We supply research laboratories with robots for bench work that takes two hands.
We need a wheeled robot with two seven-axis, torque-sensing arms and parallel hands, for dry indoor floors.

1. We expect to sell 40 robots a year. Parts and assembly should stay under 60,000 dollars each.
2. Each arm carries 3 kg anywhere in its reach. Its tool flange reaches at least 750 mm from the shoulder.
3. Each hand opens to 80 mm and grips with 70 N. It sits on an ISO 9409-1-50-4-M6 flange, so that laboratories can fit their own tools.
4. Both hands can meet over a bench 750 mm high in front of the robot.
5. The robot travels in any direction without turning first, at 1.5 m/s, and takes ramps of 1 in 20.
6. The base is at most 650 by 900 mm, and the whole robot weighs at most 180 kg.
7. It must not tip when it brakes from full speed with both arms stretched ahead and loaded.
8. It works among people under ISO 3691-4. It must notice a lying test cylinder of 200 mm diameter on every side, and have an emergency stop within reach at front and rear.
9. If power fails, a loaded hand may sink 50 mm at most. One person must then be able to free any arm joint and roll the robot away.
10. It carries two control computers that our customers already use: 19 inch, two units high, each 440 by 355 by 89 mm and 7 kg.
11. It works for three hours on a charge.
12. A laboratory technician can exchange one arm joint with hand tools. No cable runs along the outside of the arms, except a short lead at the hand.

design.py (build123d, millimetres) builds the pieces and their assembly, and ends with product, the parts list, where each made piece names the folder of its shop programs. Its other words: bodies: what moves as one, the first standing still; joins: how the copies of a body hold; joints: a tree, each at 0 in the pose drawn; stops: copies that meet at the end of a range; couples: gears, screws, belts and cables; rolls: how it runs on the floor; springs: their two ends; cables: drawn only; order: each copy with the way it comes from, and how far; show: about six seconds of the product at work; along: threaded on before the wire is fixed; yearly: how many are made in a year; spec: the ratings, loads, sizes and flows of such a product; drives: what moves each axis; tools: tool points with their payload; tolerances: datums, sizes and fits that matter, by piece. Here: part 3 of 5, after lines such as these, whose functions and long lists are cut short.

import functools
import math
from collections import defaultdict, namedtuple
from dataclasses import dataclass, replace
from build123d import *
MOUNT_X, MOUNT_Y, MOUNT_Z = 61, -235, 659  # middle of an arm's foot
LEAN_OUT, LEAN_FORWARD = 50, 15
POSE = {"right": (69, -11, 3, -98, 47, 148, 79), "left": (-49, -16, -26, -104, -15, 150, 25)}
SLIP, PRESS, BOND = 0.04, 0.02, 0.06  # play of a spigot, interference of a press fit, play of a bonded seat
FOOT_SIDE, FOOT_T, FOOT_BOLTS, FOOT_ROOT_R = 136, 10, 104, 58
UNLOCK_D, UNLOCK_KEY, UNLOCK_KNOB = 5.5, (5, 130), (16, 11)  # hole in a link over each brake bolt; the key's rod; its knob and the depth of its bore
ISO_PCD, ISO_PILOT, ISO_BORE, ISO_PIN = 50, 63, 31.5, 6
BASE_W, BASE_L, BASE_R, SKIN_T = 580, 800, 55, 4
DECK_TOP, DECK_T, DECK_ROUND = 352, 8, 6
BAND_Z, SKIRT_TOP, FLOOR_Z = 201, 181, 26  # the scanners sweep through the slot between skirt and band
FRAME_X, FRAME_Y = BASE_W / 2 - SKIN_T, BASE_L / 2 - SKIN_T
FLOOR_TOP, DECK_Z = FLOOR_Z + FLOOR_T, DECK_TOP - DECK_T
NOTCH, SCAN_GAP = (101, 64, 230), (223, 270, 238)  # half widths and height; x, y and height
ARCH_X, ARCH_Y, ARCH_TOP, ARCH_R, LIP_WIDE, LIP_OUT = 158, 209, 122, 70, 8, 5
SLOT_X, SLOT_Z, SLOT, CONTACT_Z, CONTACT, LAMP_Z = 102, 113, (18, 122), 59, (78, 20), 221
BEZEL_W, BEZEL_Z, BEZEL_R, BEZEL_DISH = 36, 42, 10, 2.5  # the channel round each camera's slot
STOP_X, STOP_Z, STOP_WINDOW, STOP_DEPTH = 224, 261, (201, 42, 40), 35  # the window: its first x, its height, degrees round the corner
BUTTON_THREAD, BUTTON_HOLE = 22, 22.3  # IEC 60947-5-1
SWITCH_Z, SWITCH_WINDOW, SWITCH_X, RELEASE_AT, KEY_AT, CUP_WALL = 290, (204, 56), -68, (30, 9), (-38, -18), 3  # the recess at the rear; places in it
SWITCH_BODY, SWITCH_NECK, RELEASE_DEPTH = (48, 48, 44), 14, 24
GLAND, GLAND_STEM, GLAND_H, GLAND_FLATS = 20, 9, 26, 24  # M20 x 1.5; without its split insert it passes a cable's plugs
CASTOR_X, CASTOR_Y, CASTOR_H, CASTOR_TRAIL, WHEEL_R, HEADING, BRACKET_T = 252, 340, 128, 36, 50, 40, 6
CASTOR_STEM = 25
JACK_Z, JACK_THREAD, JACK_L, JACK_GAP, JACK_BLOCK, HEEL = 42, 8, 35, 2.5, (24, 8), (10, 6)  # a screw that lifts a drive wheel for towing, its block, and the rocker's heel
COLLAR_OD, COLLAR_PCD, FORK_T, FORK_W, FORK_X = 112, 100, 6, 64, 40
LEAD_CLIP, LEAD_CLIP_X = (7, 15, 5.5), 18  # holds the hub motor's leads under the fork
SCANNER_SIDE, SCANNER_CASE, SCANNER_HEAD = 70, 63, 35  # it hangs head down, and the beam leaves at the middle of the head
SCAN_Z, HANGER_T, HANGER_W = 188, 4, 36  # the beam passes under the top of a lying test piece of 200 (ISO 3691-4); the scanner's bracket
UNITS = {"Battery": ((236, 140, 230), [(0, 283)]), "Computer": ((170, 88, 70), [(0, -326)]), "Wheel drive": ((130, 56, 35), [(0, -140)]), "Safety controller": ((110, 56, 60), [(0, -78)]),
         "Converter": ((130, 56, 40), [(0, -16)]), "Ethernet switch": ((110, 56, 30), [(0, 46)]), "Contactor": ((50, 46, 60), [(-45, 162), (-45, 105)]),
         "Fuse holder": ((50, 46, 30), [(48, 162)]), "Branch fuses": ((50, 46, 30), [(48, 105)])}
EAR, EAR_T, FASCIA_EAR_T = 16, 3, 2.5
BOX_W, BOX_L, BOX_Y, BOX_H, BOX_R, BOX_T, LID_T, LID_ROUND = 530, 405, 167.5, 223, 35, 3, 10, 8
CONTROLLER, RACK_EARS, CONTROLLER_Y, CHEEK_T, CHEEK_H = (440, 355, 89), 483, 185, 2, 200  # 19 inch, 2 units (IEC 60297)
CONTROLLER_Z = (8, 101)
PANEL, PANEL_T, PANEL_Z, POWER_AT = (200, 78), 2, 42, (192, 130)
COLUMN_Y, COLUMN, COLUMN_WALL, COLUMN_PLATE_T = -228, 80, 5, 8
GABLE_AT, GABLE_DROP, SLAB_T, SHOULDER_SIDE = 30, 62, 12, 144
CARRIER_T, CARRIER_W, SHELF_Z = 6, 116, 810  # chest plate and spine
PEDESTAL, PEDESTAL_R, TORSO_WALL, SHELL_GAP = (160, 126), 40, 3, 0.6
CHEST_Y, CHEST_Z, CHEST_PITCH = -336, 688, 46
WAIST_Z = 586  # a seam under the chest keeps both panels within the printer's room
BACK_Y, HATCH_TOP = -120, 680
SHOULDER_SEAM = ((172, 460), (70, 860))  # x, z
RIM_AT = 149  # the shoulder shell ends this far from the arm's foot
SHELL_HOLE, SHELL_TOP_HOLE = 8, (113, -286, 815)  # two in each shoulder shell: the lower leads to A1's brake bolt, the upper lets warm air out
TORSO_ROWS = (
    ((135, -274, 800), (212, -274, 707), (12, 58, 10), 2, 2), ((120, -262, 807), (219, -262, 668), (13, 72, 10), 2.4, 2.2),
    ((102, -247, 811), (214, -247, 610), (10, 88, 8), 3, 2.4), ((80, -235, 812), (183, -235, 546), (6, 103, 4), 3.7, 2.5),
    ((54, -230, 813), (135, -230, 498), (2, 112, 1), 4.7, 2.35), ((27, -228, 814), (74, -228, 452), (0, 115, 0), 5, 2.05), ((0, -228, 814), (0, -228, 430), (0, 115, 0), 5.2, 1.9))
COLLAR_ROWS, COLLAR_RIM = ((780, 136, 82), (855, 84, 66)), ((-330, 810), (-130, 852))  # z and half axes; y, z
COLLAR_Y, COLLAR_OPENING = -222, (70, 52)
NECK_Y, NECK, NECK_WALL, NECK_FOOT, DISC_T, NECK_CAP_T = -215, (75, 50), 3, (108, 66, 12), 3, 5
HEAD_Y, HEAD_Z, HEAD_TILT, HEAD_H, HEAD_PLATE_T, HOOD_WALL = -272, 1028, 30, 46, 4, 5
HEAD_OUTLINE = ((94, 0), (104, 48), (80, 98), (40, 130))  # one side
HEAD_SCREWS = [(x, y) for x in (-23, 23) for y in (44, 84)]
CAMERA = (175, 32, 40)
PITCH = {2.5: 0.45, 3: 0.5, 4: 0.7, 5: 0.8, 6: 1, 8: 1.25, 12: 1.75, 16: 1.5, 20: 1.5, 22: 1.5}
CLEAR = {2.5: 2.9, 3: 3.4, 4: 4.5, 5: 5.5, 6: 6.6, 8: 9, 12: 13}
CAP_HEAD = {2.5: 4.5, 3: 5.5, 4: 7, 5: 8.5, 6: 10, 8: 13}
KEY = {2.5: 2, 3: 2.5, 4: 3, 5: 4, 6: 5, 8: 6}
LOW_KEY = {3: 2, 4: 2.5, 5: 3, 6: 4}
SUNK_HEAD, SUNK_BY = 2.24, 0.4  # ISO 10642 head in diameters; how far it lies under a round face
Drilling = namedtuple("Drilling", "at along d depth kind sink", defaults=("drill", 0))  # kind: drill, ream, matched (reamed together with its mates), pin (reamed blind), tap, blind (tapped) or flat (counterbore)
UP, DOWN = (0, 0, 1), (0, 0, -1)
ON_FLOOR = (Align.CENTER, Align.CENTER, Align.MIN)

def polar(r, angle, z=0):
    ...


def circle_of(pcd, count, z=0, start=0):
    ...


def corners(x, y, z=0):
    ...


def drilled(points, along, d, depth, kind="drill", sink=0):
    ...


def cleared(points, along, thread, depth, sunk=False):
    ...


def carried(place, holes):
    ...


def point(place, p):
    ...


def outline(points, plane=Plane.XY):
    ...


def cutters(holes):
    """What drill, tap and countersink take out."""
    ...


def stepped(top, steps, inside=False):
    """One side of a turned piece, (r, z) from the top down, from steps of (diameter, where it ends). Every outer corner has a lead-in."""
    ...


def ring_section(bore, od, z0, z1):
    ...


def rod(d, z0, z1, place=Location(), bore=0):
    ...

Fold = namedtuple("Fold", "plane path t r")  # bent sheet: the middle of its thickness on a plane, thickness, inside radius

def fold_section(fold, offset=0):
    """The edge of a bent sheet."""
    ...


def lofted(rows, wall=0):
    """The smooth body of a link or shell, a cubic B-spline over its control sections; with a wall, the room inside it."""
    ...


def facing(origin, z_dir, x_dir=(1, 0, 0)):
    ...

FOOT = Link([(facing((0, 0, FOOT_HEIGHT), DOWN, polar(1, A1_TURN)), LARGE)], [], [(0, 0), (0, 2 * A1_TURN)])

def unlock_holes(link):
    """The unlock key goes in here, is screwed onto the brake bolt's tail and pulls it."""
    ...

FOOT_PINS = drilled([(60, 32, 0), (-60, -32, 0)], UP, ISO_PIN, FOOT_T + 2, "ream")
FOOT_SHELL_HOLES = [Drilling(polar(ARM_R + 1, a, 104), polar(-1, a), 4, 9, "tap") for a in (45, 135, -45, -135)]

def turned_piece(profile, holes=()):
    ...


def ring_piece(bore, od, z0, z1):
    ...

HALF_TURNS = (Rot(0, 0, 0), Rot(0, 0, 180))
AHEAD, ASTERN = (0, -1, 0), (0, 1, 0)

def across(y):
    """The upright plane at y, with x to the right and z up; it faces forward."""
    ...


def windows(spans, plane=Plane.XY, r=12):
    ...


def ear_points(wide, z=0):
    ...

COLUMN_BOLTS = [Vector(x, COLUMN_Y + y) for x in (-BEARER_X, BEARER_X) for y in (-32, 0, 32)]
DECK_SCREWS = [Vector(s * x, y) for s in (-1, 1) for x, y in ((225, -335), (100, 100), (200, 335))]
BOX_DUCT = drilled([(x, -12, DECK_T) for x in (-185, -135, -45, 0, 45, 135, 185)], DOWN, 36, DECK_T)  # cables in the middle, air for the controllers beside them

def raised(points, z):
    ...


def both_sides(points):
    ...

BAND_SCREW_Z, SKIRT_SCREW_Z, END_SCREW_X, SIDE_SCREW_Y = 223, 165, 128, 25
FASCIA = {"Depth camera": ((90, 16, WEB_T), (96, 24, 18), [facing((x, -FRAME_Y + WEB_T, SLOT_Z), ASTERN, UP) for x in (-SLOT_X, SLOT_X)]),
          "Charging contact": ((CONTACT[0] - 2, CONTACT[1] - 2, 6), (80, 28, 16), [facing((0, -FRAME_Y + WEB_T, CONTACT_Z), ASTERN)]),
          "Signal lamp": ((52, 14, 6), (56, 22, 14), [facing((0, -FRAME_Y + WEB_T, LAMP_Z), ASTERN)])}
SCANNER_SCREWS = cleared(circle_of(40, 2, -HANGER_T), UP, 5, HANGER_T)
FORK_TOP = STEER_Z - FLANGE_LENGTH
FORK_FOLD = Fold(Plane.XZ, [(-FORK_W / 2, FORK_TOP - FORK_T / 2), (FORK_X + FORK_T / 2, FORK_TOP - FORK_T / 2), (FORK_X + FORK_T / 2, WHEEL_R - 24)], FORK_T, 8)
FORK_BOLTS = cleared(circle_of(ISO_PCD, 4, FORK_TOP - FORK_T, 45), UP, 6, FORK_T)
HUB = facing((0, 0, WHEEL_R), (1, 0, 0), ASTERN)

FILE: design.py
HUB_BOLTS = carried(HUB, cleared(circle_of(36, 4, FORK_X + FORK_T, 45), DOWN, 6, FORK_T))
HUB_THREADS = drilled(circle_of(36, 4, FORK_X, 45), DOWN, 6, 13)


def make_wheel_fork():
    with BuildPart() as fork:
        extrude(fold_section(FORK_FOLD), FORK_W / 2, both=True)
        fillet(fork.edges().filter_by(Axis.Z).group_by(Axis.X)[0] + fork.edges().filter_by(Axis.X).group_by(Axis.Z)[0], 14)
        add(cutters(FORK_BOLTS + HUB_BOLTS + drilled([(0, 0, FORK_TOP)], DOWN, 28, FORK_T)), mode=Mode.SUBTRACT)
    return fork.part


def make_lead_clip():
    with BuildPart() as clip:
        Box(*LEAD_CLIP, align=ON_FLOOR)
        with Locations((0, 0, 0.8)):
            Box(LEAD_CLIP[0], LEAD_CLIP[1] - 3, LEAD_CLIP[2] - 1.7, align=ON_FLOOR, mode=Mode.SUBTRACT)
    return clip.part


def make_hub_motor_stator():
    return turned_piece((stepped(FORK_X, [(50, 20), (66, -14)]), [(0, FORK_X), (0, -14)]), HUB_THREADS)


def make_hub_motor_wheel():
    return turned_piece((stepped(20, [(2 * WHEEL_R - 16, -20)]), [(33.05, 20), (33.05, -14.1), (0, -14.1), (0, -20)]))


def tyre(bore, wide, edge):
    with BuildPart() as tread:
        Cylinder(WHEEL_R, wide)
        fillet(tread.edges().filter_by(GeomType.CIRCLE), edge)
        Hole(bore / 2)
    return tread.part


def make_drive_tyre():
    return tyre(2 * WHEEL_R - 16, 40, 5)


def make_castor_tyre():
    return tyre(78, 32, 9)


def make_castor_wheel():
    side = [(4.05, 17.8), (17, 17.8), (20, 10), (31, 10), (34, 16), (39, 16)]
    with BuildPart() as wheel:
        revolve(outline(side + [(r, -z) for r, z in side[::-1]], Plane.XZ))
    return wheel.part


def make_castor_fork():
    with BuildPart() as fork:
        revolve(ring_section(20.1, 50, CASTOR_H - 20, CASTOR_H - 5.1))
        with BuildSketch(across(-19.25), across(19.25)):
            Polygon((-14, CASTOR_H - 12), (CASTOR_TRAIL - 10, WHEEL_R - 8), (CASTOR_TRAIL + 12, WHEEL_R + 4), (22, CASTOR_H - 12), align=None)
            with Locations((CASTOR_TRAIL, WHEEL_R)):
                Circle(13)
        extrude(amount=1.25, both=True)
        with Locations(Location((CASTOR_TRAIL, 0, WHEEL_R), (90, 0, 0))):
            Cylinder(4, 42)
        with BuildSketch(across(-22.5), across(22.5)):
            with Locations((CASTOR_TRAIL, WHEEL_R)):
                RegularPolygon(7.5, 6)
        extrude(amount=2.5, both=True)
    return fork.part


def make_castor_head():
    return turned_piece((stepped(CASTOR_H + CASTOR_STEM, [(12, CASTOR_H), (50, CASTOR_H - 5), (20, CASTOR_H - 20)]), [(0, CASTOR_H + CASTOR_STEM), (0, CASTOR_H - 20)]))


def boxed_unit(size, screw=5, nose=None):
    """A bought unit in its case, on two ears."""
    with BuildPart() as unit:
        with BuildSketch():
            RectangleRounded(*size[:2], 3)
        extrude(amount=size[2])
        chamfer(unit.edges().group_by(Axis.Z)[-1], 1)
        with BuildSketch():
            RectangleRounded(size[0] + 2 * EAR, size[1] - 8, 3)
            with Locations(*ear_points(size[0])):
                Circle(CLEAR[screw] / 2, mode=Mode.SUBTRACT)
        extrude(amount=FASCIA_EAR_T if nose else EAR_T)
        if nose:
            with BuildSketch():
                RectangleRounded(*nose[:2], 4)
            extrude(amount=-nose[2])
    return unit.part


def make_battery():
    return boxed_unit(UNITS["Battery"][0])


def make_computer():
    return boxed_unit(UNITS["Computer"][0])


def make_wheel_drive():
    return boxed_unit(UNITS["Wheel drive"][0])


def make_safety_controller():
    return boxed_unit(UNITS["Safety controller"][0])


def make_converter():
    return boxed_unit(UNITS["Converter"][0])


def make_ethernet_switch():
    return boxed_unit(UNITS["Ethernet switch"][0])


def make_contactor():
    return boxed_unit(UNITS["Contactor"][0])


def make_fuse_holder():
    return boxed_unit(UNITS["Fuse holder"][0])


def make_branch_fuses():
    return boxed_unit(UNITS["Branch fuses"][0])


def make_depth_camera():
    return boxed_unit(FASCIA["Depth camera"][1], 3, FASCIA["Depth camera"][0])


def make_charging_contact():
    return boxed_unit(FASCIA["Charging contact"][1], 3, FASCIA["Charging contact"][0])


def make_signal_lamp():
    return boxed_unit(FASCIA["Signal lamp"][1], 3, FASCIA["Signal lamp"][0])


SCANNER_THREADS = drilled([h.at + h.along * HANGER_T for h in SCANNER_SCREWS], UP, 5, 7)


def make_scanner():
    with BuildPart() as scanner:
        with BuildSketch():
            RectangleRounded(SCANNER_SIDE, SCANNER_SIDE, 20)
        extrude(amount=SCANNER_CASE)
        with Locations((0, 0, SCANNER_CASE)):
            Cone(27, 32, SCANNER_HEAD, align=ON_FLOOR)
        add(cutters(SCANNER_THREADS), mode=Mode.SUBTRACT)
    return scanner.part


# ================================================================ deck, band, skirt and box
CHEEK_X = CONTROLLER[0] / 2
CHEEK_SCREWS = cleared([(CHEEK_X + 22, y, CHEEK_T) for y in (-135, 135)], DOWN, 5, CHEEK_T)
RACK_AT = Pos(0, CONTROLLER_Y, DECK_TOP)
DECK_SUNK = cleared(raised(DECK_SCREWS, DECK_T), DOWN, 5, DECK_T, sunk=True)
DECK_HOLES = DECK_SUNK + drilled([point(Pos(0, CONTROLLER_Y, DECK_T - CHEEK_T) * turn, h.at) for turn in HALF_TURNS for h in CHEEK_SCREWS], DOWN, 5, DECK_T, "tap")
DECK_HOLES += cleared(raised(COLUMN_BOLTS, DECK_T), DOWN, 8, DECK_T)


def make_deck():
    with BuildPart() as deck:
        with BuildSketch():
            RectangleRounded(BASE_W, BASE_L, BASE_R)
        extrude(amount=DECK_T)
        fillet(deck.edges().group_by(Axis.Z)[-1], DECK_ROUND)
        add(cutters(DECK_HOLES + BOX_DUCT), mode=Mode.SUBTRACT)
    return deck.part


SKIN_FOLD = Fold(Plane.XY, [(s * (BASE_W - SKIN_T) / 2, y) for s, y in ((-1, -SHELL_GAP), (-1, (SKIN_T - BASE_L) / 2), (1, (SKIN_T - BASE_L) / 2), (1, -SHELL_GAP))], SKIN_T, BASE_R - SKIN_T)


def skin_holes(z):
    return [h for s in (-1, 1) for h in cleared([(s * END_SCREW_X, -BASE_L / 2, z)], ASTERN, 3, SKIN_T, True) + cleared([(s * BASE_W / 2, -SIDE_SCREW_Y, z)], (-s, 0, 0), 3, SKIN_T, True)]


CORNER = Vector(BASE_W / 2 - BASE_R, BASE_R - BASE_L / 2)


def make_band():
    wide, narrow, top = NOTCH
    first, high, angle = STOP_WINDOW
    far = CORNER + polar(2 * BASE_R, angle - 90)
    with BuildPart() as band:
        extrude(fold_section(SKIN_FOLD, BAND_Z), DECK_Z - SHELL_GAP - BAND_Z, dir=UP)
        extrude(outline(both_sides([(wide, BAND_Z), (narrow, top)]), across(-FRAME_Y)), 2 * SKIN_T, both=True, mode=Mode.SUBTRACT)
        with Locations((-SCAN_GAP[0], -SCAN_GAP[1], SCAN_GAP[2])):
            Box(200, 200, 200, align=Align.MAX, mode=Mode.SUBTRACT)
        extrude(outline([(first, CORNER.Y), (first, far.Y), (far.X, far.Y), (CORNER.X, CORNER.Y)], Plane.XY.offset(STOP_Z)), high / 2, both=True, mode=Mode.SUBTRACT)
        add(cutters(skin_holes(BAND_SCREW_Z)), mode=Mode.SUBTRACT)
    return band.part


SWITCH_AT = facing((0, BASE_L / 2 - STOP_DEPTH, SWITCH_Z), ASTERN, (-1, 0, 0))  # the floor of the recess
KEY_PLACE = SWITCH_AT * facing((*KEY_AT, UNLOCK_KNOB[0]), (1, 0, 0), UP)


def make_rear_band():
    with BuildPart() as band:
        add(make_band())
        with BuildSketch(Plane(HALF_TURNS[1] * SWITCH_AT)):
            RectangleRounded(*SWITCH_WINDOW, 4)
        extrude(amount=2 * STOP_DEPTH, mode=Mode.SUBTRACT)
    return band.part


def make_switch_cup():
    """Holds the main switch, the wheel brakes' release button and, in a clip, the unlock key"""
    wide, high = SWITCH_WINDOW
    with BuildPart() as cup:
        with BuildSketch(Plane.XY.offset(-CUP_WALL)):
            RectangleRounded(wide + 4 * CUP_WALL, high + 4 * CUP_WALL, 8)
        extrude(amount=STOP_DEPTH - SKIN_T + CUP_WALL)
        with BuildSketch():
            RectangleRounded(wide, high, 4)
        extrude(amount=STOP_DEPTH, mode=Mode.SUBTRACT)
        with Locations((SWITCH_X, 0), RELEASE_AT):
            Hole(BUTTON_HOLE / 2)
        with BuildSketch(Plane(SWITCH_AT.inverse() * KEY_PLACE).offset(0.75 * UNLOCK_KEY[1])):
            with Locations((3.5, 0)):
                Rectangle(UNLOCK_KNOB[0] + 3.5, UNLOCK_KEY[0] + 3, align=(Align.MAX, Align.CENTER))
                Circle(UNLOCK_KEY[0] / 2, mode=Mode.SUBTRACT)
            Circle(UNLOCK_KEY[0] / 2, mode=Mode.SUBTRACT)
            SlotOverall(20, UNLOCK_KEY[0] - 1, mode=Mode.SUBTRACT)
        extrude(amount=10, both=True)
    return cup.part


def make_main_switch():
    with BuildPart() as switch:
        revolve(ring_section(0, BUTTON_THREAD, -SWITCH_NECK, 8))
        revolve(ring_section(0, 30, -SWITCH_NECK, -CUP_WALL))
        with BuildSketch(Plane.XY.offset(-SWITCH_NECK)):
            RectangleRounded(*SWITCH_BODY[:2], 6)
        extrude(amount=-SWITCH_BODY[2])
        Cylinder(5.05, 16.2, mode=Mode.SUBTRACT)
    return switch.part


def make_main_switch_handle():
    with BuildPart() as handle:
        revolve(ring_section(0, 10, -8, 9))
        revolve(ring_section(0, 36, 8.1, 12))
        with BuildSketch(Plane.XY.offset(12)):
            SlotOverall(40, 9)
        extrude(amount=18)
        add(rod(7, -5, 5, facing((11, 0, 22), ASTERN)), mode=Mode.SUBTRACT)  # for a padlock
    return handle.part


def make_release_button():
    return turned_piece((stepped(5, [(17, 3), (26, 0), (BUTTON_THREAD, -16), (19, -RELEASE_DEPTH)]), [(0, 5), (0, -RELEASE_DEPTH)]))


def wheel_arch(grown=0):
    """The room over the front left castor."""
    with BuildPart() as room:
        with Locations((ARCH_X - grown, grown - ARCH_Y, ARCH_TOP + grown)):
            Box(250, 250, 200, align=(Align.MIN, Align.MAX, Align.MAX))
        top = room.edges().group_by(Axis.Z)[-1]
        fillet([top.sort_by(Axis.X)[0], top.sort_by(Axis.Y)[-1]], ARCH_R + grown)
    return room.part


def make_skirt():
    with BuildPart() as skirt:
        extrude(fold_section(SKIN_FOLD, FLOOR_Z), SKIRT_TOP - FLOOR_Z, dir=UP)
        add([wheel_arch(), wheel_arch().mirror(Plane.YZ)], mode=Mode.SUBTRACT)
        with BuildSketch(across(-FRAME_Y)):
            with Locations((-SLOT_X, SKIRT_TOP), (SLOT_X, SKIRT_TOP)):
                RectangleRounded(BEZEL_W + 0.2, 2 * (SKIRT_TOP - BEZEL_Z), BEZEL_R)
            with Locations((0, CONTACT_Z)):
                RectangleRounded(*CONTACT, 4)
        extrude(amount=2 * SKIN_T, both=True, mode=Mode.SUBTRACT)
        add(cutters(skin_holes(SKIRT_SCREW_Z)), mode=Mode.SUBTRACT)
    return skirt.part


def make_camera_bezel():
    """A dished channel that is open at the top; its origin lies on the skirt's upper edge, inside."""
    long = 2 * (SKIRT_TOP - BEZEL_Z)
    with BuildPart() as bezel:
        with BuildSketch():
            RectangleRounded(BEZEL_W, long, BEZEL_R)
        extrude(amount=SKIN_T)
        with BuildSketch(Plane.XY.offset(SKIN_T)):
            RectangleRounded(BEZEL_W - 3, long - 3, BEZEL_R - 1.5)
        extrude(amount=-BEZEL_DISH, taper=55, mode=Mode.SUBTRACT)
        with BuildSketch():
            with Locations((0, SLOT_Z - SKIRT_TOP)):
                RectangleRounded(*SLOT, 6)
        extrude(amount=SKIN_T, mode=Mode.SUBTRACT)
        split(bisect_by=Plane.XZ)
    return bezel.part

def make_left_arch_lip():
    with BuildPart() as lip:
        with BuildSketch(Plane.XY.offset(FLOOR_Z)):
            RectangleRounded(BASE_W + 2 * LIP_OUT, BASE_L + 2 * LIP_OUT, BASE_R + LIP_OUT)
            RectangleRounded(BASE_W + BOND, BASE_L + BOND, BASE_R - 0.2, mode=Mode.SUBTRACT)
        extrude(amount=ARCH_TOP)
        add(wheel_arch(LIP_WIDE), mode=Mode.INTERSECT)
        add(wheel_arch(), mode=Mode.SUBTRACT)
    return lip.part


def mirrored(part):
    with BuildPart() as other:
        add(part)
        mirror(about=Plane.YZ, mode=Mode.REPLACE)
    return other.part


def make_right_arch_lip():
    return mirrored(make_left_arch_lip())


STOP_AT = facing((STOP_X, STOP_DEPTH - BASE_L / 2, STOP_Z), AHEAD)


def make_stop_cup():
    first, high, angle = STOP_WINDOW
    last, floor = (CORNER + polar(BASE_R - SKIN_T, angle - 90)).X, STOP_AT.position.Y
    with BuildPart() as cup:
        extrude(windows([(first - 6, last + 6, STOP_Z - high / 2 - 6, STOP_Z + high / 2 + 6)], across(floor + 3), 4), 2 * STOP_DEPTH)
        extrude(windows([(first, last, STOP_Z - high / 2, STOP_Z + high / 2)], across(floor), 1), 2 * STOP_DEPTH, mode=Mode.SUBTRACT)
        with BuildSketch():
            RectangleRounded(2 * FRAME_X, 2 * FRAME_Y, BASE_R - SKIN_T + 0.2)
        extrude(amount=DECK_Z, mode=Mode.INTERSECT)
        add(rod(BUTTON_HOLE, -5, 1, STOP_AT), mode=Mode.SUBTRACT)
    return cup.part


EMERGENCY_STOP_D = 22  # threaded body in the hole
EMERGENCY_STOP_COLLAR = 29.5  # collar diameter
EMERGENCY_STOP_COLLAR_H = 11  # collar height
EMERGENCY_STOP_HEAD = 30  # mushroom head diameter
EMERGENCY_STOP_HEAD_H = 19  # head height
EMERGENCY_STOP_RISE = 39  # head's top above the panel, without a key
EMERGENCY_STOP_TRAVEL = 5  # travel to the latch
EMERGENCY_STOP_KEY_D = 0  # lock barrel in the head, 0 for twist release
EMERGENCY_STOP_PANEL = 2  # panel thickness that it is drawn for
EMERGENCY_STOP_MAX_PANEL = 5  # thickest panel
EMERGENCY_STOP_NUT = 29  # fixing ring diameter
EMERGENCY_STOP_NUT_H = 6  # fixing ring height
EMERGENCY_STOP_DEEP = 47  # depth behind the panel's front, without solder tabs
EMERGENCY_STOP_BLOCK_W = 10  # width of one contact block
EMERGENCY_STOP_BLOCK_L = 38  # length of the contact blocks
EMERGENCY_STOP_BLOCKS = 2  # contact blocks side by side
EMERGENCY_STOP_SCREW = 5.5  # head of a terminal screw, turned from behind (0: solder tabs)
EMERGENCY_STOP_TERM_W = 0  # solder tab's width (0: screw terminals)
EMERGENCY_STOP_TERM_T = 0  # solder tab's thickness
EMERGENCY_STOP_TERM_L = 0  # solder tab's length


def make_emergency_stop_body():
    with BuildPart() as body:
        Cylinder(EMERGENCY_STOP_COLLAR / 2, EMERGENCY_STOP_COLLAR_H, align=(Align.CENTER, Align.CENTER, Align.MIN))
        fillet(body.edges().group_by(Axis.Z)[-1], 1.2)
        Cylinder(EMERGENCY_STOP_D / 2, EMERGENCY_STOP_MAX_PANEL + EMERGENCY_STOP_NUT_H + 2, rotation=(180, 0, 0), align=(Align.CENTER, Align.CENTER, Align.MIN))
        with Locations((0, 0, EMERGENCY_STOP_COLLAR_H)):
            Cylinder(0.41 * EMERGENCY_STOP_D + 0.15, 2 * EMERGENCY_STOP_TRAVEL + 2, mode=Mode.SUBTRACT)  # the head's stem slides here
    return body.part


def make_emergency_stop_head():
    with BuildPart() as head:
        with Locations((0, 0, EMERGENCY_STOP_RISE - EMERGENCY_STOP_HEAD_H / 2)):
            Cylinder(EMERGENCY_STOP_HEAD / 2, EMERGENCY_STOP_HEAD_H)
        fillet(head.edges().group_by(Axis.Z)[-1], 0.5 * EMERGENCY_STOP_HEAD_H)
        fillet(head.edges().group_by(Axis.Z)[0], 1.5)
        with Locations((0, 0, EMERGENCY_STOP_COLLAR_H - 0.8)):
            Cylinder(0.41 * EMERGENCY_STOP_D, EMERGENCY_STOP_RISE - EMERGENCY_STOP_COLLAR_H - 2, align=(Align.CENTER, Align.CENTER, Align.MIN))
        if EMERGENCY_STOP_KEY_D:
            with Locations((0, 0, EMERGENCY_STOP_RISE - 1)):
                Cylinder(EMERGENCY_STOP_KEY_D / 2, 5, align=(Align.CENTER, Align.CENTER, Align.MIN))
            with Locations((0, 0, EMERGENCY_STOP_RISE + 4)):
                Box(2, 0.55 * EMERGENCY_STOP_KEY_D, 6, mode=Mode.SUBTRACT)  # keyway
        else:
            with BuildSketch(Plane.XY.offset(EMERGENCY_STOP_RISE)):  # arrows that show the way to turn
                for a in (0, 120, 240):
                    SlotArc(CenterArc((0, 0), 0.19 * EMERGENCY_STOP_HEAD, a, 60), 0.035 * EMERGENCY_STOP_HEAD)
                    with Locations(Location((0.19 * EMERGENCY_STOP_HEAD * math.cos(math.radians(a)), 0.19 * EMERGENCY_STOP_HEAD * math.sin(math.radians(a)), 0), (0, 0, a + 30))):
                        RegularPolygon(0.07 * EMERGENCY_STOP_HEAD, 3)
            extrude(amount=-0.7, mode=Mode.SUBTRACT)
    return head.part


def make_emergency_stop_nut():
    with BuildPart() as nut:
        with Locations((0, 0, -EMERGENCY_STOP_PANEL - EMERGENCY_STOP_NUT_H / 2)):
            Cylinder(EMERGENCY_STOP_NUT / 2, EMERGENCY_STOP_NUT_H)
            with PolarLocations(EMERGENCY_STOP_NUT / 2, 12):
                Cylinder(0.05 * EMERGENCY_STOP_NUT, EMERGENCY_STOP_NUT_H, mode=Mode.SUBTRACT)
            Cylinder(EMERGENCY_STOP_D / 2, EMERGENCY_STOP_NUT_H, mode=Mode.SUBTRACT)
    return nut.part


def make_emergency_stop_contacts():
    top = -EMERGENCY_STOP_MAX_PANEL - EMERGENCY_STOP_NUT_H - 2
    with BuildPart() as contacts:
        with Locations((0, 0, top - 3)):
            Box(EMERGENCY_STOP_COLLAR, EMERGENCY_STOP_COLLAR, 6)  # coupling on the body's end
        fillet(contacts.edges().filter_by(Axis.Z), 2)
        with Locations((0, 0, (top - 6 - EMERGENCY_STOP_DEEP) / 2)):
            with GridLocations(EMERGENCY_STOP_BLOCK_W, 0, EMERGENCY_STOP_BLOCKS, 1):
                Box(EMERGENCY_STOP_BLOCK_W - 0.3, EMERGENCY_STOP_BLOCK_L, EMERGENCY_STOP_DEEP + top - 6)
        if EMERGENCY_STOP_SCREW:
            with GridLocations(EMERGENCY_STOP_BLOCK_W, EMERGENCY_STOP_BLOCK_L, EMERGENCY_STOP_BLOCKS, 2):
                with Locations((0, 0, 8 - EMERGENCY_STOP_DEEP)):
                    Box(4.5, 12, 4.5, mode=Mode.SUBTRACT)  # the wire goes in at the block's end
            with GridLocations(EMERGENCY_STOP_BLOCK_W, EMERGENCY_STOP_BLOCK_L - 10, EMERGENCY_STOP_BLOCKS, 2):
                with Locations((0, 0, -EMERGENCY_STOP_DEEP)):
                    Cylinder(EMERGENCY_STOP_SCREW / 2 + 0.5, 6, mode=Mode.SUBTRACT)
                with Locations((0, 0, 2.2 - EMERGENCY_STOP_DEEP)):
                    Cylinder(EMERGENCY_STOP_SCREW / 2, 2.4)  # terminal screw, sunk
                with Locations((0, 0, 1 - EMERGENCY_STOP_DEEP)):
                    Box(EMERGENCY_STOP_SCREW, 1, 1.6, mode=Mode.SUBTRACT)
        else:
            with Locations((0, 0, -EMERGENCY_STOP_DEEP - EMERGENCY_STOP_TERM_L / 2)):
                with GridLocations(EMERGENCY_STOP_BLOCK_W, EMERGENCY_STOP_BLOCK_L - 1.6 * EMERGENCY_STOP_TERM_W, EMERGENCY_STOP_BLOCKS, 2):
                    Box(EMERGENCY_STOP_TERM_W, EMERGENCY_STOP_TERM_T, EMERGENCY_STOP_TERM_L)
    return contacts.part


def make_stop_collar():
    return ring_piece(BUTTON_HOLE, 40, 0, 1)


def make_power_button():
    return turned_piece((stepped(14, [(22, 9), (40, 0), (BUTTON_THREAD, -18), (19, -24)]), [(0, 14), (0, -24)]))


def nut(thread, flats, high, insert=0):
    with BuildPart() as piece:
        with BuildSketch():
            RegularPolygon(flats / 2, 6, major_radius=False)
            Circle(thread / 2, mode=Mode.SUBTRACT)
        extrude(amount=high)
        if insert:
            revolve(outline([(thread / 2, high), (0.47 * flats, high), (0.4 * flats, high + insert), (thread / 2, high + insert)], Plane.XZ))
    return piece.part


def make_button_nut():
    return nut(BUTTON_THREAD, 27, 6)


def make_castor_nut():
    return nut(12, 18, 10.8, 3.6)


def make_seat_nut():
    return nut(6, 10, 5.2, 1.8)


def make_jack_nut():
    return nut(JACK_THREAD, 13, 6.8)


def make_clinch_nut():
    with BuildPart() as piece:
        revolve(outline([(2, -0.9), (CLINCH_HOLE / 2, -0.9), (CLINCH_HOLE / 2, 0), (3.95, 0), (3.95, 2), (2, 2)], Plane.XZ))
    return piece.part


BOX_X, CLINCH_HOLE = BOX_W / 2 - BOX_T, 5.4
CHEEK_FOLD = Fold(Plane.XZ, [(BOX_X - 6, CHEEK_T / 2), (CHEEK_X + CHEEK_T / 2, CHEEK_T / 2), (CHEEK_X + CHEEK_T / 2, CHEEK_H - 25), (BOX_X - CHEEK_T / 2, CHEEK_H - 25),
                             (BOX_X - CHEEK_T / 2, CHEEK_H)], CHEEK_T, CHEEK_T)
CHEEK_HOLES = drilled([(BOX_X, y, CHEEK_H - 10) for y in (-95, 95)], (-1, 0, 0), CLINCH_HOLE, CHEEK_T)
CONTROLLER_THREADS = [Drilling(p, Vector(-math.copysign(1, p.X), 0, 0), 4, 9) for p in corners(CHEEK_X, 125, CONTROLLER[2] / 2)]
CONTROLLER_SCREWS = cleared([h.at + Vector(CHEEK_T, 0, z) for h in CONTROLLER_THREADS[2:] for z in CONTROLLER_Z], (-1, 0, 0), 4, CHEEK_T)


def make_rack_cheek():
    with BuildPart() as cheek:
        extrude(fold_section(CHEEK_FOLD), 148, both=True)
        with Locations((CHEEK_X, -150, CHEEK_H), (CHEEK_X, 150, CHEEK_H)):
            Box(100, 70, 80, mode=Mode.SUBTRACT)
        extrude(windows([(-100, 100, 30, 145)], Plane.YZ.offset(CHEEK_X)), CHEEK_T, mode=Mode.SUBTRACT)
        add(cutters(CHEEK_HOLES + CHEEK_SCREWS + CONTROLLER_SCREWS), mode=Mode.SUBTRACT)
    return cheek.part


def make_arm_controller():
    with BuildPart() as case:
        Box(*CONTROLLER, align=ON_FLOOR)
        with Locations((0, 1.5 - CONTROLLER[1] / 2)):
            Box(RACK_EARS, 3, CONTROLLER[2], align=ON_FLOOR)
        with BuildSketch(across(CONTROLLER[1] / 2)):
            with Locations((-120, CONTROLLER[2] / 2), (120, CONTROLLER[2] / 2)):
                Circle(36)
        extrude(amount=2, mode=Mode.SUBTRACT)
        add(cutters(CONTROLLER_THREADS), mode=Mode.SUBTRACT)
    return case.part


BOX_AT = Pos(0, BOX_Y, DECK_TOP)
BOX_FOLD = Fold(Plane.XY, [(-x, y) for x, y in both_sides([(SHELL_GAP, (BOX_L - BOX_T) / 2), ((BOX_W - BOX_T) / 2, (BOX_L - BOX_T) / 2), ((BOX_W - BOX_T) / 2, (BOX_T - BOX_L) / 2)])],
                BOX_T, BOX_R - BOX_T)
BOX_SCREWS = [h for turn in HALF_TURNS for h in carried(Pos(0, CONTROLLER_Y - BOX_Y) * turn, cleared([k.at + Vector(BOX_T, 0) for k in CHEEK_HOLES], (-1, 0, 0), 4, BOX_T))]
PANEL_PORTS, PORT_D, PANEL_FEET = (-72, -38, 70), GLAND + 0.2, 72
PANEL_FOLD = Fold(Plane.YZ, [((PANEL_T - BOX_L) / 2, PANEL[1]), ((PANEL_T - BOX_L) / 2, PANEL_T / 2), (28 - BOX_L / 2, PANEL_T / 2)], PANEL_T, PANEL_T)
PANEL_SCREWS = cleared([(s * (PANEL_FEET + 16), 19 - BOX_L / 2, PANEL_T) for s in (-1, 1)], DOWN, 5, PANEL_T)
DECK_HOLES += drilled([h.at + Vector(0, BOX_Y, DECK_T - PANEL_T) for h in PANEL_SCREWS], DOWN, 5, DECK_T, "tap")


def make_box_wall():
    with BuildPart() as wall:
        extrude(fold_section(BOX_FOLD), BOX_H - LID_T, dir=UP)
        with BuildSketch(across(-BOX_L / 2)):
            RectangleRounded(PANEL[0] + 2 * SHELL_GAP, 2 * (PANEL[1] + SHELL_GAP), 4)
        with BuildSketch(across(BOX_L / 2)):  # vents
            with Locations((-120, 105), (120, 105)):
                with GridLocations(12, 90, 9, 2):
                    SlotOverall(70, 5, rotation=90)
        extrude(amount=2 * BOX_T, both=True, mode=Mode.SUBTRACT)
        add(cutters(BOX_SCREWS), mode=Mode.SUBTRACT)
    return wall.part


def make_box_lid():
    with BuildPart() as lid:
        with BuildSketch():
            RectangleRounded(BOX_W, BOX_L, BOX_R)
        extrude(amount=LID_T)
        fillet(lid.edges().group_by(Axis.Z)[-1], LID_ROUND)
        with Locations((POWER_AT[0], POWER_AT[1] - BOX_Y)):
            Hole(BUTTON_HOLE / 2)
    return lid.part


def make_cable_panel():
    """It stands on the deck on two feet, so that the cover lifts off with the cables in place."""
    with BuildPart() as panel:
        extrude(fold_section(PANEL_FOLD), PANEL[0] / 2, both=True)
        fillet(panel.edges().filter_by(Axis.Y).group_by(Axis.Z)[-1], 4)
        with BuildSketch(across(-BOX_L / 2)):
            RectangleRounded(2 * PANEL_FEET, 24, 3)  # air inlets
            with Locations((14, PANEL_Z)):
                with GridLocations(10, 0, 7, 1):
                    SlotOverall(40, 5, rotation=90)
            with Locations(*((x, PANEL_Z) for x in PANEL_PORTS)):
                Circle(PORT_D / 2)
        extrude(amount=-PANEL[1], mode=Mode.SUBTRACT)
        add(cutters(PANEL_SCREWS), mode=Mode.SUBTRACT)
    return panel.part


def make_cable_gland():
    with BuildPart() as gland:
        revolve(outline([(0, -GLAND_STEM), (GLAND / 2, -GLAND_STEM), (GLAND / 2, 18), (GLAND_FLATS / 2 - 0.1, 18), (GLAND / 2 - 1, GLAND_H), (0, GLAND_H)], Plane.XZ))
        for z, high in ((0, 5.5), (9, 9)):
            with BuildSketch(Plane.XY.offset(z)):
                RegularPolygon(GLAND_FLATS / 2, 6, major_radius=False)
            extrude(amount=high)
        Hole(5)
    return gland.part


def make_gland_nut():
    return nut(GLAND, 26, 5)


# ================================================================ column and shoulder frame
A1_WAY = Vector(math.sin(math.radians(LEAN_OUT)), -math.tan(math.radians(LEAN_FORWARD)), math.cos(math.radians(LEAN_OUT))).normalized()
RIDGE_TILT, ROOF_SLOPE = math.degrees(math.atan2(-A1_WAY.Y, A1_WAY.Z)), math.degrees(math.asin(A1_WAY.X))
ROOF = Pos(0, MOUNT_Y, MOUNT_Z) * Rot(RIDGE_TILT, 0, 0)  # the two shoulder plates meet like a roof, with the ridge along y
SLOPES = [Pos(s * MOUNT_X, 0, 0) * Rot(0, s * ROOF_SLOPE, 0) for s in (-1, 1)]
CAP_AT = ROOF * Pos(0, 0, -GABLE_DROP - COLUMN_PLATE_T)
COLUMN_AT = Pos(0, COLUMN_Y, DECK_TOP + COLUMN_PLATE_T)
COLUMN_FOOT_BOLTS = cleared([p + Vector(0, -COLUMN_Y, COLUMN_PLATE_T) for p in COLUMN_BOLTS], DOWN, 8, COLUMN_PLATE_T)
ENTRIES = [Vector(x, COLUMN_Y + COLUMN / 2, z) for x, z in ((-17, 436), (0, 406), (17, 436))]  # where the cables go in from behind


def tab_screws(side):
    return cleared([(x, COLUMN_Y + side * (COLUMN / 2 + CARRIER_T), z) for x in (-24, 24) for z in (491, 513)], (0, -side, 0), 5, CARRIER_T)


COLUMN_HOLES = carried(COLUMN_AT.inverse(), [Drilling(h.at + h.along * CARRIER_T, h.along, 5, COLUMN_WALL, "tap") for h in tab_screws(-1) + tab_screws(1)]
                       + drilled(ENTRIES, AHEAD, GLAND, COLUMN_WALL, "tap"))


def make_column_foot():
    with BuildPart() as foot:
        with BuildSketch():
            RectangleRounded(PEDESTAL[0] - 12, PEDESTAL[1] - 12, PEDESTAL_R - 6)
            Circle(28, mode=Mode.SUBTRACT)
        extrude(amount=COLUMN_PLATE_T)
        add(cutters(COLUMN_FOOT_BOLTS), mode=Mode.SUBTRACT)
    return foot.part


def box_tube(size, wall, top, holes=()):
    with BuildPart() as tube:
        with BuildSketch():
            RectangleRounded(*size, 2 * wall)
            RectangleRounded(size[0] - 2 * wall, size[1] - 2 * wall, wall, mode=Mode.SUBTRACT)
        extrude(amount=400)
        split(bisect_by=Plane(top), keep=Keep.BOTTOM)
        if holes:
            add(cutters(holes), mode=Mode.SUBTRACT)
    return tube.part


def make_column():
    return box_tube((COLUMN, COLUMN), COLUMN_WALL, COLUMN_AT.inverse() * CAP_AT, COLUMN_HOLES)


CAP_BOLTS = cleared(corners(76, GABLE_AT), UP, 6, COLUMN_PLATE_T)


def make_column_cap():
    with BuildPart() as cap:
        extrude(windows([(-88, 88, -72, 44)], r=8), COLUMN_PLATE_T)
        extrude(windows([(-34, 34, -23, 15)], r=8), COLUMN_PLATE_T, mode=Mode.SUBTRACT)
        add(cutters(CAP_BOLTS), mode=Mode.SUBTRACT)
    return cap.part


SLOPE_BOLTS = cleared(corners(28, GABLE_AT), DOWN, 6, SLAB_T)
SHOULDER_PLATE_HOLES = SLOPE_BOLTS + carried(Rot(0, 0, -90), [h._replace(along=-h.along, d=ISO_PIN - PRESS) for h in FOOT_PINS]) + drilled(corners(FOOT_BOLTS / 2, FOOT_BOLTS / 2), DOWN, 8, SLAB_T, "tap")
GABLE_HOLES = ([h for slope in SLOPES for h in carried(slope, drilled([(k.at.X, 0, -SLAB_T) for k in SLOPE_BOLTS[::2]], DOWN, 6, 15, "blind"))]
               + drilled([(h.at.X, 0, -GABLE_DROP) for h in CAP_BOLTS[::2]], UP, 6, 14, "blind"))


def make_gable():
    ridge, eave = (point(SLOPES[1], (t, 0, -SLAB_T)) for t in (-SHOULDER_SIDE / 2, SHOULDER_SIDE / 2 - 6))
    with BuildPart() as gable:
        with BuildSketch(Plane.XZ):
            Polygon(*both_sides([(eave.X, -GABLE_DROP), (eave.X, eave.Z), (ridge.X, ridge.Z)]), align=None)
            with Locations((0, -28)):
                Circle(20, mode=Mode.SUBTRACT)
        extrude(amount=SLAB_T / 2, both=True)
        add(cutters(GABLE_HOLES), mode=Mode.SUBTRACT)
    return gable.part


def make_shoulder_plate():
    with BuildPart() as plate:
        with BuildSketch():
            RectangleRounded(SHOULDER_SIDE - 4, SHOULDER_SIDE - 4, 18)
            Circle(24, mode=Mode.SUBTRACT)
        extrude(amount=-SLAB_T)
        add(cutters(SHOULDER_PLATE_HOLES), mode=Mode.SUBTRACT)
    return plate.part


TAB_Y, CHEST_IN, BACK_IN = (COLUMN + CARRIER_T) / 2, CHEST_Y + TORSO_WALL, BACK_Y - TORSO_WALL
CHEST_FOLD = Fold(Plane.YZ, [(COLUMN_Y - TAB_Y, 480), (COLUMN_Y - TAB_Y, 540), (CHEST_IN + CARRIER_T / 2, 606), (CHEST_IN + CARRIER_T / 2, 764)], CARRIER_T, CARRIER_T)
SPINE_FOLD = Fold(Plane.YZ, [(COLUMN_Y + TAB_Y, 480), (COLUMN_Y + TAB_Y, 545), (BACK_IN - CARRIER_T / 2, 620), (BACK_IN - CARRIER_T / 2, 740), (NECK_Y + 48, SHELF_Z - CARRIER_T / 2),
                             (NECK_Y - 36, SHELF_Z - CARRIER_T / 2)], CARRIER_T, CARRIER_T)
CHEST_GRID = [Vector(i * CHEST_PITCH, CHEST_Y, CHEST_Z + k * CHEST_PITCH) for k in (-1.5, 1.5, -0.5, 0.5) for i in (-1, 1, 0)]
CHEST_SCREWS = cleared([CHEST_GRID[k] for k in (0, 1, 3, 4)], ASTERN, 4, TORSO_WALL)
HATCH_SCREWS, BACK_SCREWS = (cleared([(x, BACK_Y, z) for x in (-40, 40)], AHEAD, 4, TORSO_WALL) for z in (635, 725))
NECK_BOLTS = corners(NECK_FOOT[0] / 2 - 8, 20)


def tapped_behind(holes, thread, depth):
    return [Drilling(h.at + h.along * h.depth, h.along, thread, depth, "tap") for h in holes]


CHEST_PLATE_HOLES = tapped_behind(cleared(CHEST_GRID, ASTERN, 4, TORSO_WALL), 4, CARRIER_T)
SPINE_HOLES = tapped_behind(HATCH_SCREWS + BACK_SCREWS, 4, CARRIER_T) + drilled([p + Vector(0, NECK_Y, SHELF_Z) for p in NECK_BOLTS], DOWN, 5, CARRIER_T, "tap")
NECK_DUCT, SPINE_DUCT = 26, 20


def make_chest_plate():
    with BuildPart() as plate:
        extrude(fold_section(CHEST_FOLD), CARRIER_W / 2, both=True)
        add(cutters(CHEST_PLATE_HOLES + tab_screws(-1)), mode=Mode.SUBTRACT)
    return plate.part


def make_spine():
    with BuildPart() as spine:
        extrude(fold_section(SPINE_FOLD), CARRIER_W / 2, both=True)
        add(cutters(SPINE_HOLES + tab_screws(1) + drilled([(0, NECK_Y, SHELF_Z)], DOWN, SPINE_DUCT, CARRIER_T)), mode=Mode.SUBTRACT)
    return spine.part


def make_neck_grommet():
    with BuildPart() as ring:
        revolve(ring_section(16, SPINE_DUCT, -2, CARRIER_T + 2))
        revolve(ring_section(16, SPINE_DUCT + 2, -2, 0))
        revolve(ring_section(16, SPINE_DUCT + 4, CARRIER_T, CARRIER_T + 2))
    return ring.part


# ================================================================ torso shells, neck and head
def slab(points, plane, reach=400):
    return Solid.extrude(outline(points, plane.offset(-reach)), plane.z_dir * 2 * reach)


@functools.cache
def torso_body(wall=0):
    """The shield from shoulder to shoulder with its flat chest and back, the collar and the pedestal."""
    flip = lambda p: (-p[0], *p[1:])
    rows = TORSO_ROWS + tuple((flip(a), flip(b), flip(side), n, m) for a, b, side, n, m in TORSO_ROWS[-2::-1])
    (y0, z0), (y1, z1) = COLLAR_RIM
    with BuildPart() as collar:
        for z, x, y in COLLAR_ROWS:
            with BuildSketch(Plane((0, COLLAR_Y, z))):
                Ellipse(y - wall, x - 1.2 * wall, rotation=90)
        loft(ruled=True)
        add(slab([(y0, z0 - wall), (y1, z1 - wall), (y1, z1 + 50), (y0, z1 + 50)], Plane.YZ), mode=Mode.SUBTRACT)
    with BuildPart() as body:
        add(lofted(rows, wall))
        add(slab([(CHEST_Y + wall, DECK_TOP), (BACK_Y - wall, DECK_TOP), (BACK_Y - wall, 860), (CHEST_Y + wall, 860)], Plane.YZ), mode=Mode.INTERSECT)
        add(collar.part)
        with BuildSketch(Plane((0, COLUMN_Y, DECK_TOP - wall))):
            RectangleRounded(PEDESTAL[0] - 2 * wall, PEDESTAL[1] - 2 * wall, PEDESTAL_R - wall)
        extrude(amount=170)
    return body.part


MOUNTS = {side: ROOF * slope * Rot(0, 0, -90) for side, slope in zip(POSE, SLOPES)}


@functools.cache
def torso_shell():
    with BuildPart() as shell:
        add(torso_body())
        add([rod(200, RIM_AT, 200, mount) for mount in MOUNTS.values()], mode=Mode.SUBTRACT)
        add(torso_body(TORSO_WALL), mode=Mode.SUBTRACT)
        with BuildSketch(Plane((0, COLLAR_Y, SHELF_Z))):
            Ellipse(*COLLAR_OPENING)
        extrude(amount=60, mode=Mode.SUBTRACT)
    return shell.part


def torso_panel(side, z0, z1):
    """What lies between the shoulder seams, in front of (-1) or behind (1) the column's middle."""
    between = slab(both_sides([(SHOULDER_SEAM[0][0], 0), *SHOULDER_SEAM]), Plane.XZ)
    near, far = COLUMN_Y + side * SHELL_GAP * (z0 > DECK_TOP), COLUMN_Y + side * 150
    return torso_shell() & (between & slab([(near, z0), (far, z0), (far, z1), (near, z1)], Plane.YZ))


# The large shells have their own axes on the diagonal of the printer's room
CHEST_AT, WAIST_FRONT_AT, WAIST_BACK_AT = (Pos(0, COLUMN_Y, WAIST_Z) * Rot(-tilt, 0, 0) for tilt in (65.5, 25.5, 64))
SHOULDER_AT = {side: Pos(s * MOUNT_X, MOUNT_Y, MOUNT_Z) * Rot(0, 0, -s * 39) for side, s in zip(POSE, (-1, 1))}


def in_frame(frame, shape):
    with BuildPart() as piece:
        add(frame.inverse() * shape)
    return piece.part


def make_chest_shell():
    with BuildPart() as shell:
        add(torso_panel(-1, WAIST_Z + SHELL_GAP, 900))
        add(cutters(CHEST_SCREWS + drilled([p for p in CHEST_GRID if p not in [h.at for h in CHEST_SCREWS]], ASTERN, 8, TORSO_WALL)), mode=Mode.SUBTRACT)
    return in_frame(CHEST_AT, shell.part)


def make_back_hatch():
    with BuildPart() as shell:
        add(torso_panel(1, WAIST_Z + SHELL_GAP, HATCH_TOP))
        add(cutters(HATCH_SCREWS), mode=Mode.SUBTRACT)
    return shell.part


def make_back_shell():
    with BuildPart() as shell:
        add(torso_panel(1, HATCH_TOP + SHELL_GAP, 900))
        add(cutters(BACK_SCREWS), mode=Mode.SUBTRACT)
    return shell.part


WAIST_SCREWS = drilled([(x, COLUMN_Y + 4, z) for x in (-55, 55) for z in (385, 435)], AHEAD, 4.6, 4)
WAIST_ANCHORS = cleared([(x, COLUMN_Y + COLUMN / 2 + 4, 392) for x in (-22, 22)], AHEAD, 4, 4)
COLUMN_HOLES += carried(COLUMN_AT.inverse(), tapped_behind(WAIST_ANCHORS, 4, COLUMN_WALL))


def behind(holes, d, start, end):
    """Rods on the screws' axes, measured outward from under their heads."""
    return [rod(d, start, end, Plane(h.at, z_dir=-h.along).location) for h in holes]


def pedestal_core():
    with BuildPart() as core:
        with BuildSketch(Plane((0, COLUMN_Y, DECK_TOP))):
            RectangleRounded(PEDESTAL[0] - TORSO_WALL, PEDESTAL[1] - TORSO_WALL, PEDESTAL_R - TORSO_WALL / 2)
        extrude(amount=170)
    return core.part


def make_waist_front():
    with BuildPart() as shell:
        add(behind(WAIST_SCREWS, 13, -80, -4))
        add(pedestal_core(), mode=Mode.INTERSECT)
        add(torso_panel(-1, DECK_TOP - 1, WAIST_Z))
        add(behind(WAIST_SCREWS, 3.3, -19, 0), mode=Mode.SUBTRACT)
    return in_frame(WAIST_FRONT_AT, shell.part)


def make_waist_back():
    with BuildPart() as shell:
        add(behind(WAIST_SCREWS + WAIST_ANCHORS, 13, -4, 80))
        add(pedestal_core(), mode=Mode.INTERSECT)
        add(torso_panel(1, DECK_TOP - 1, WAIST_Z))
        add(behind(WAIST_SCREWS + WAIST_ANCHORS, 9, 0, 60), mode=Mode.SUBTRACT)
        add(cutters(WAIST_SCREWS + WAIST_ANCHORS + drilled(ENTRIES, ASTERN, GLAND_FLATS + 6, 50)), mode=Mode.SUBTRACT)
    return in_frame(WAIST_BACK_AT, shell.part)


SHOULDER_SCREWS = [Drilling(h.at - h.along * 4, h.along, CLEAR[4], 4) for h in FOOT_SHELL_HOLES[:2]]


@functools.cache
def make_left_shoulder_shell():
    screws = carried(MOUNTS["left"], SHOULDER_SCREWS)
    (x0, z0), (x1, z1) = SHOULDER_SEAM
    with BuildPart() as shell:
        add(behind(screws, 13, -4, 90))
        add(torso_body(TORSO_WALL / 2), mode=Mode.INTERSECT)
        add(torso_shell() & slab([(x0 + SHELL_GAP, z0), (300, z0), (300, z1), (x1 + SHELL_GAP, z1)], Plane.XZ))
        add(behind(screws, 8.5, 0, 90) + cutters(screws), mode=Mode.SUBTRACT)
        key_way = carried(MOUNTS["left"], [h._replace(along=-h.along, d=SHELL_HOLE, depth=UNLOCK_KEY[1]) for h in unlock_holes(FOOT)[:1]])
        add(cutters(key_way + drilled([SHELL_TOP_HOLE], DOWN, SHELL_HOLE, 40)), mode=Mode.SUBTRACT)
    return in_frame(SHOULDER_AT["left"], shell.part)


def make_right_shoulder_shell():
    return mirrored(make_left_shoulder_shell())


def make_collar_disc():
    with BuildPart() as disc:
        with BuildSketch():
            SlotOverall(2 * COLLAR_OPENING[0] + 16, 2 * COLLAR_OPENING[1] + 6)
            Circle(NECK_DUCT / 2, mode=Mode.SUBTRACT)
        extrude(amount=DISC_T)
        add(cutters(cleared(NECK_BOLTS, UP, 5, DISC_T)), mode=Mode.SUBTRACT)
    return disc.part


NECK_FOOT_HOLES = cleared(raised(NECK_BOLTS, NECK_FOOT[2]), DOWN, 5, NECK_FOOT[2])
NECK_AT = Pos(0, NECK_Y, SHELF_Z + DISC_T + NECK_FOOT[2])
HEAD_AT = Pos(0, HEAD_Y, HEAD_Z) * Rot(HEAD_TILT, 0, 0)  # the front edge of its top
NECK_CAP_AT = HEAD_AT * Pos(0, 0, -HEAD_H - NECK_CAP_T)
NECK_CAP_HOLES = drilled([(*p, NECK_CAP_T) for p in HEAD_SCREWS], DOWN, 4, NECK_CAP_T, "tap")
HEAD_DUCT, DUCT_SLEEVE = ((0, 50), 18), 22  # the hood's sleeve lines the cable's hole in the cap


def make_neck_foot():
    with BuildPart() as foot:
        with BuildSketch():
            RectangleRounded(*NECK_FOOT[:2], 14)
            Circle(NECK_DUCT / 2, mode=Mode.SUBTRACT)
        extrude(amount=NECK_FOOT[2])
        add(cutters(NECK_FOOT_HOLES), mode=Mode.SUBTRACT)
    return foot.part


def make_neck():
    return box_tube(NECK, NECK_WALL, NECK_AT.inverse() * NECK_CAP_AT)


def make_neck_cap():
    with BuildPart() as cap:
        extrude(windows([(-42, 42, 3, 93)], r=8), NECK_CAP_T)
        add(cutters(NECK_CAP_HOLES + drilled([(*HEAD_DUCT[0], 0)], UP, DUCT_SLEEVE, NECK_CAP_T)), mode=Mode.SUBTRACT)
    return cap.part


def head_plan(inset=0):
    with BuildSketch() as plan:
        Polygon(*both_sides([(HEAD_OUTLINE[0][0], -30), *HEAD_OUTLINE]), align=None)
        fillet(plan.vertices().filter_by(lambda v: v.Y > 1), 45)
        if inset:
            offset(amount=-inset, kind=Kind.INTERSECTION)
        split(bisect_by=Plane.XZ, keep=Keep.BOTTOM)
    return plan.sketch


CAMERA_SCREWS = cleared([(x, CAMERA[1] + 4, -HEAD_H / 2) for x in (-50, 50)], AHEAD, 3, 3)
CAMERA_AT = Pos(0, 1 + CAMERA[1] / 2, -HEAD_PLATE_T - 0.5 - CAMERA[2] / 2)
CAMERA_THREADS = carried(CAMERA_AT.inverse(), tapped_behind(CAMERA_SCREWS, 3, 7))
HEAD_PLATE_HOLES = cleared([(*p, 0) for p in HEAD_SCREWS], DOWN, 4, HEAD_PLATE_T, sunk=True)


def make_head_hood():
    with BuildPart() as hood:
        extrude(head_plan(), HEAD_H, dir=DOWN)
        extrude(head_plan(HOOD_WALL), HEAD_H - 3, dir=DOWN, mode=Mode.SUBTRACT)
        with BuildSketch(Plane.XY.offset(-HEAD_H)):
            with Locations(*HEAD_SCREWS):
                Circle(5.5)
            with Locations((0, CAMERA[1] + 2.5)):
                Rectangle(2 * HEAD_OUTLINE[0][0] + 8, 3)
        extrude(amount=HEAD_H - HEAD_PLATE_T)
        Box(CAMERA[0] + 1, 2 * CAMERA[1] + 2, 3 * HEAD_H, mode=Mode.SUBTRACT)
        add(rod(DUCT_SLEEVE - SHELL_GAP, -HEAD_H - NECK_CAP_T - 1, -HEAD_H, Pos(HEAD_DUCT[0])))
        ways = drilled([(*HEAD_DUCT[0], 3 - HEAD_H)], DOWN, HEAD_DUCT[1], NECK_CAP_T + 5) + drilled([(0, CAMERA[1] + 1, -HEAD_H / 2)], ASTERN, 14, 4)
        add(cutters(CAMERA_SCREWS + ways + cleared([h.at for h in HEAD_PLATE_HOLES], DOWN, 4, HEAD_H)), mode=Mode.SUBTRACT)
    return hood.part


def make_head_plate():
    with BuildPart() as plate:
        extrude(head_plan(HOOD_WALL + 0.4), HEAD_PLATE_T, dir=DOWN)
        add(cutters(HEAD_PLATE_HOLES), mode=Mode.SUBTRACT)
    return plate.part


def make_stereo_camera():
    with BuildPart() as camera:
        Box(*CAMERA)
        fillet(camera.edges().filter_by(Axis.Y), 4)
        with BuildSketch(across(-CAMERA[1] / 2)):
            SlotOverall(CAMERA[0] - 20, 24)
        extrude(amount=-1, mode=Mode.SUBTRACT)
        add(cutters(CAMERA_THREADS + drilled([(x, -CAMERA[1] / 2, 0) for x in (-60, 60)], ASTERN, 15, 3)), mode=Mode.SUBTRACT)
    return camera.part


# ================================================================ screws
def socket_screw(head, d, length, key):
    """head: its side from the top down to the shank."""
    tip, top = 0.12 * d, head[0][1]
    with BuildPart() as screw:
        revolve(outline([(0, top), *head, (d / 2, tip - length), (d / 2 - tip, -length), (0, -length)], Plane.XZ))
        with BuildSketch(Plane.XY.offset(top)):
            RegularPolygon(key / 2, 6, major_radius=False)
        extrude(amount=-0.45 * d, mode=Mode.SUBTRACT)
    return screw.part


def make_cap_screw(d, length):
    return socket_screw([(CAP_HEAD[d] / 2, d), (CAP_HEAD[d] / 2, 0), (d / 2, 0)], d, length, KEY[d])


def make_button_screw(d, length):
    return socket_screw([(0.42 * d, 0.55 * d), (0.75 * d, 0.36 * d), (0.95 * d, 0.1 * d), (0.95 * d, 0), (d / 2, 0)], d, length, LOW_KEY[d])


def make_sunk_screw(d, length):
    return socket_screw([(SUNK_HEAD * d / 2, 0), (d / 2, (1 - SUNK_HEAD) * d / 2)], d, length, LOW_KEY[d])


def make_set_screw(d, length):
    return socket_screw([(d / 2, 0)], d, length, d / 2)


def make_tapping_screw():
    return socket_screw([(2.6, 3.1), (4, 1.8), (4, 0), (2.1, 0)], 4.2, 16, 3)


# ================================================================ pieces
WHITE, DARK, BLACK, ALLOY = "#eceef1 paint", "#39414b paint", "#17181a paint", "aluminium"
AL, AL7075, CAST, STEEL = "aluminium 6061-T6", "aluminium 7075-T6", "aluminium A356", "mild steel S235"  # the castings are heat treated to T6 before milling
S355 = "structural steel S355"
PIECES = {}


def made(material, finish, *names):
    PIECES.update({name: {"folder": name.lower().replace(" ", "_"), "material": material, "finish": finish} for name in names})


def bought(what, material, *parts, threads=()):
    """parts: name, finish and grams of each piece of the unit; the threads are in the first."""
    for name, finish, grams in parts:
        PIECES[name] = {"bought": what, "material": material, "finish": finish, "grams": grams}
    if threads:
        PIECES[parts[0][0]]["threads"] = list(threads)


def female(holes):
    return [{"male": False, "d": h.d, "pitch": PITCH[h.d], "from": list(h.at), "to": list(h.at + h.along * h.depth)} for h in holes]


def axial_thread(male, d, pitch, z0, z1):
    return [{"male": male, "d": d, "pitch": pitch, "from": [0, 0, z0], "to": [0, 0, z1]}]


made(CAST, WHITE, "Foot", "Shoulder link", "Elbow link", "Forearm link", "Wrist link")
made("PA12", WHITE, "Shoulder cap", "Elbow cap", "Forearm cap", "Wrist cap", "Pilot cap", "Large joint ring", "Small joint ring", "Guiding grip", "Hand shell", "Stop cup", "Switch cup", "Head hood")
made("PA12", WHITE, "Chest shell", "Back shell", "Back hatch", "Waist front", "Waist back", "Left shoulder shell", "Right shoulder shell")
made("PA12", "black plastic", "Board carrier", "Cable saddle", "Cable anchor")
made("PA12", DARK, "Left arch lip", "Right arch lip", "Camera bezel")
made(AL, ALLOY, "Forearm gear housing", "Tool flange", "Hand coupling", "Hand frame", "Rail plate", "Steering collar", "Gable", "Shoulder plate")
made(AL7075, ALLOY, "Forearm torque sensor", "Finger", "Rack")
made(AL, WHITE, "Deck")
made(AL, BLACK, "Neck", "Neck foot", "Neck cap")
made(AL, "#5b6478 paint", "Head plate", "Collar disc")
made(STEEL, BLACK, "Floor plate", "Top frame", "Bulkhead", "Side plate", "Side rail", "End plate", "Lamp plate", "End post", "Lintel", "Column bearer", "Rocker bracket", "Rocker stop", "Column",
     "Cable panel", "Jack block", "Scanner bracket")

made(S355, BLACK, "Castor bracket", "Column foot", "Column cap", "Chest plate", "Spine")
made(STEEL, "zinc steel", "Rocker", "Rocker cheek", "Rack cheek", "Unlock key")
made(S355, "zinc steel", "Spring seat", "Wheel fork")
made("ABS", WHITE, "Band", "Rear band", "Box wall", "Box lid")
made("ABS", DARK, "Skirt")
made("acetal (POM)", "white plastic", "Spring guide")
made("spring steel", "blackened steel", "Rocker spring")
made("steel C45", "blackened steel", "Star wheel", "Pinion")
made("rubber NBR", "black rubber", "Finger pad")
made("FR4", "green plastic", "Drive board")
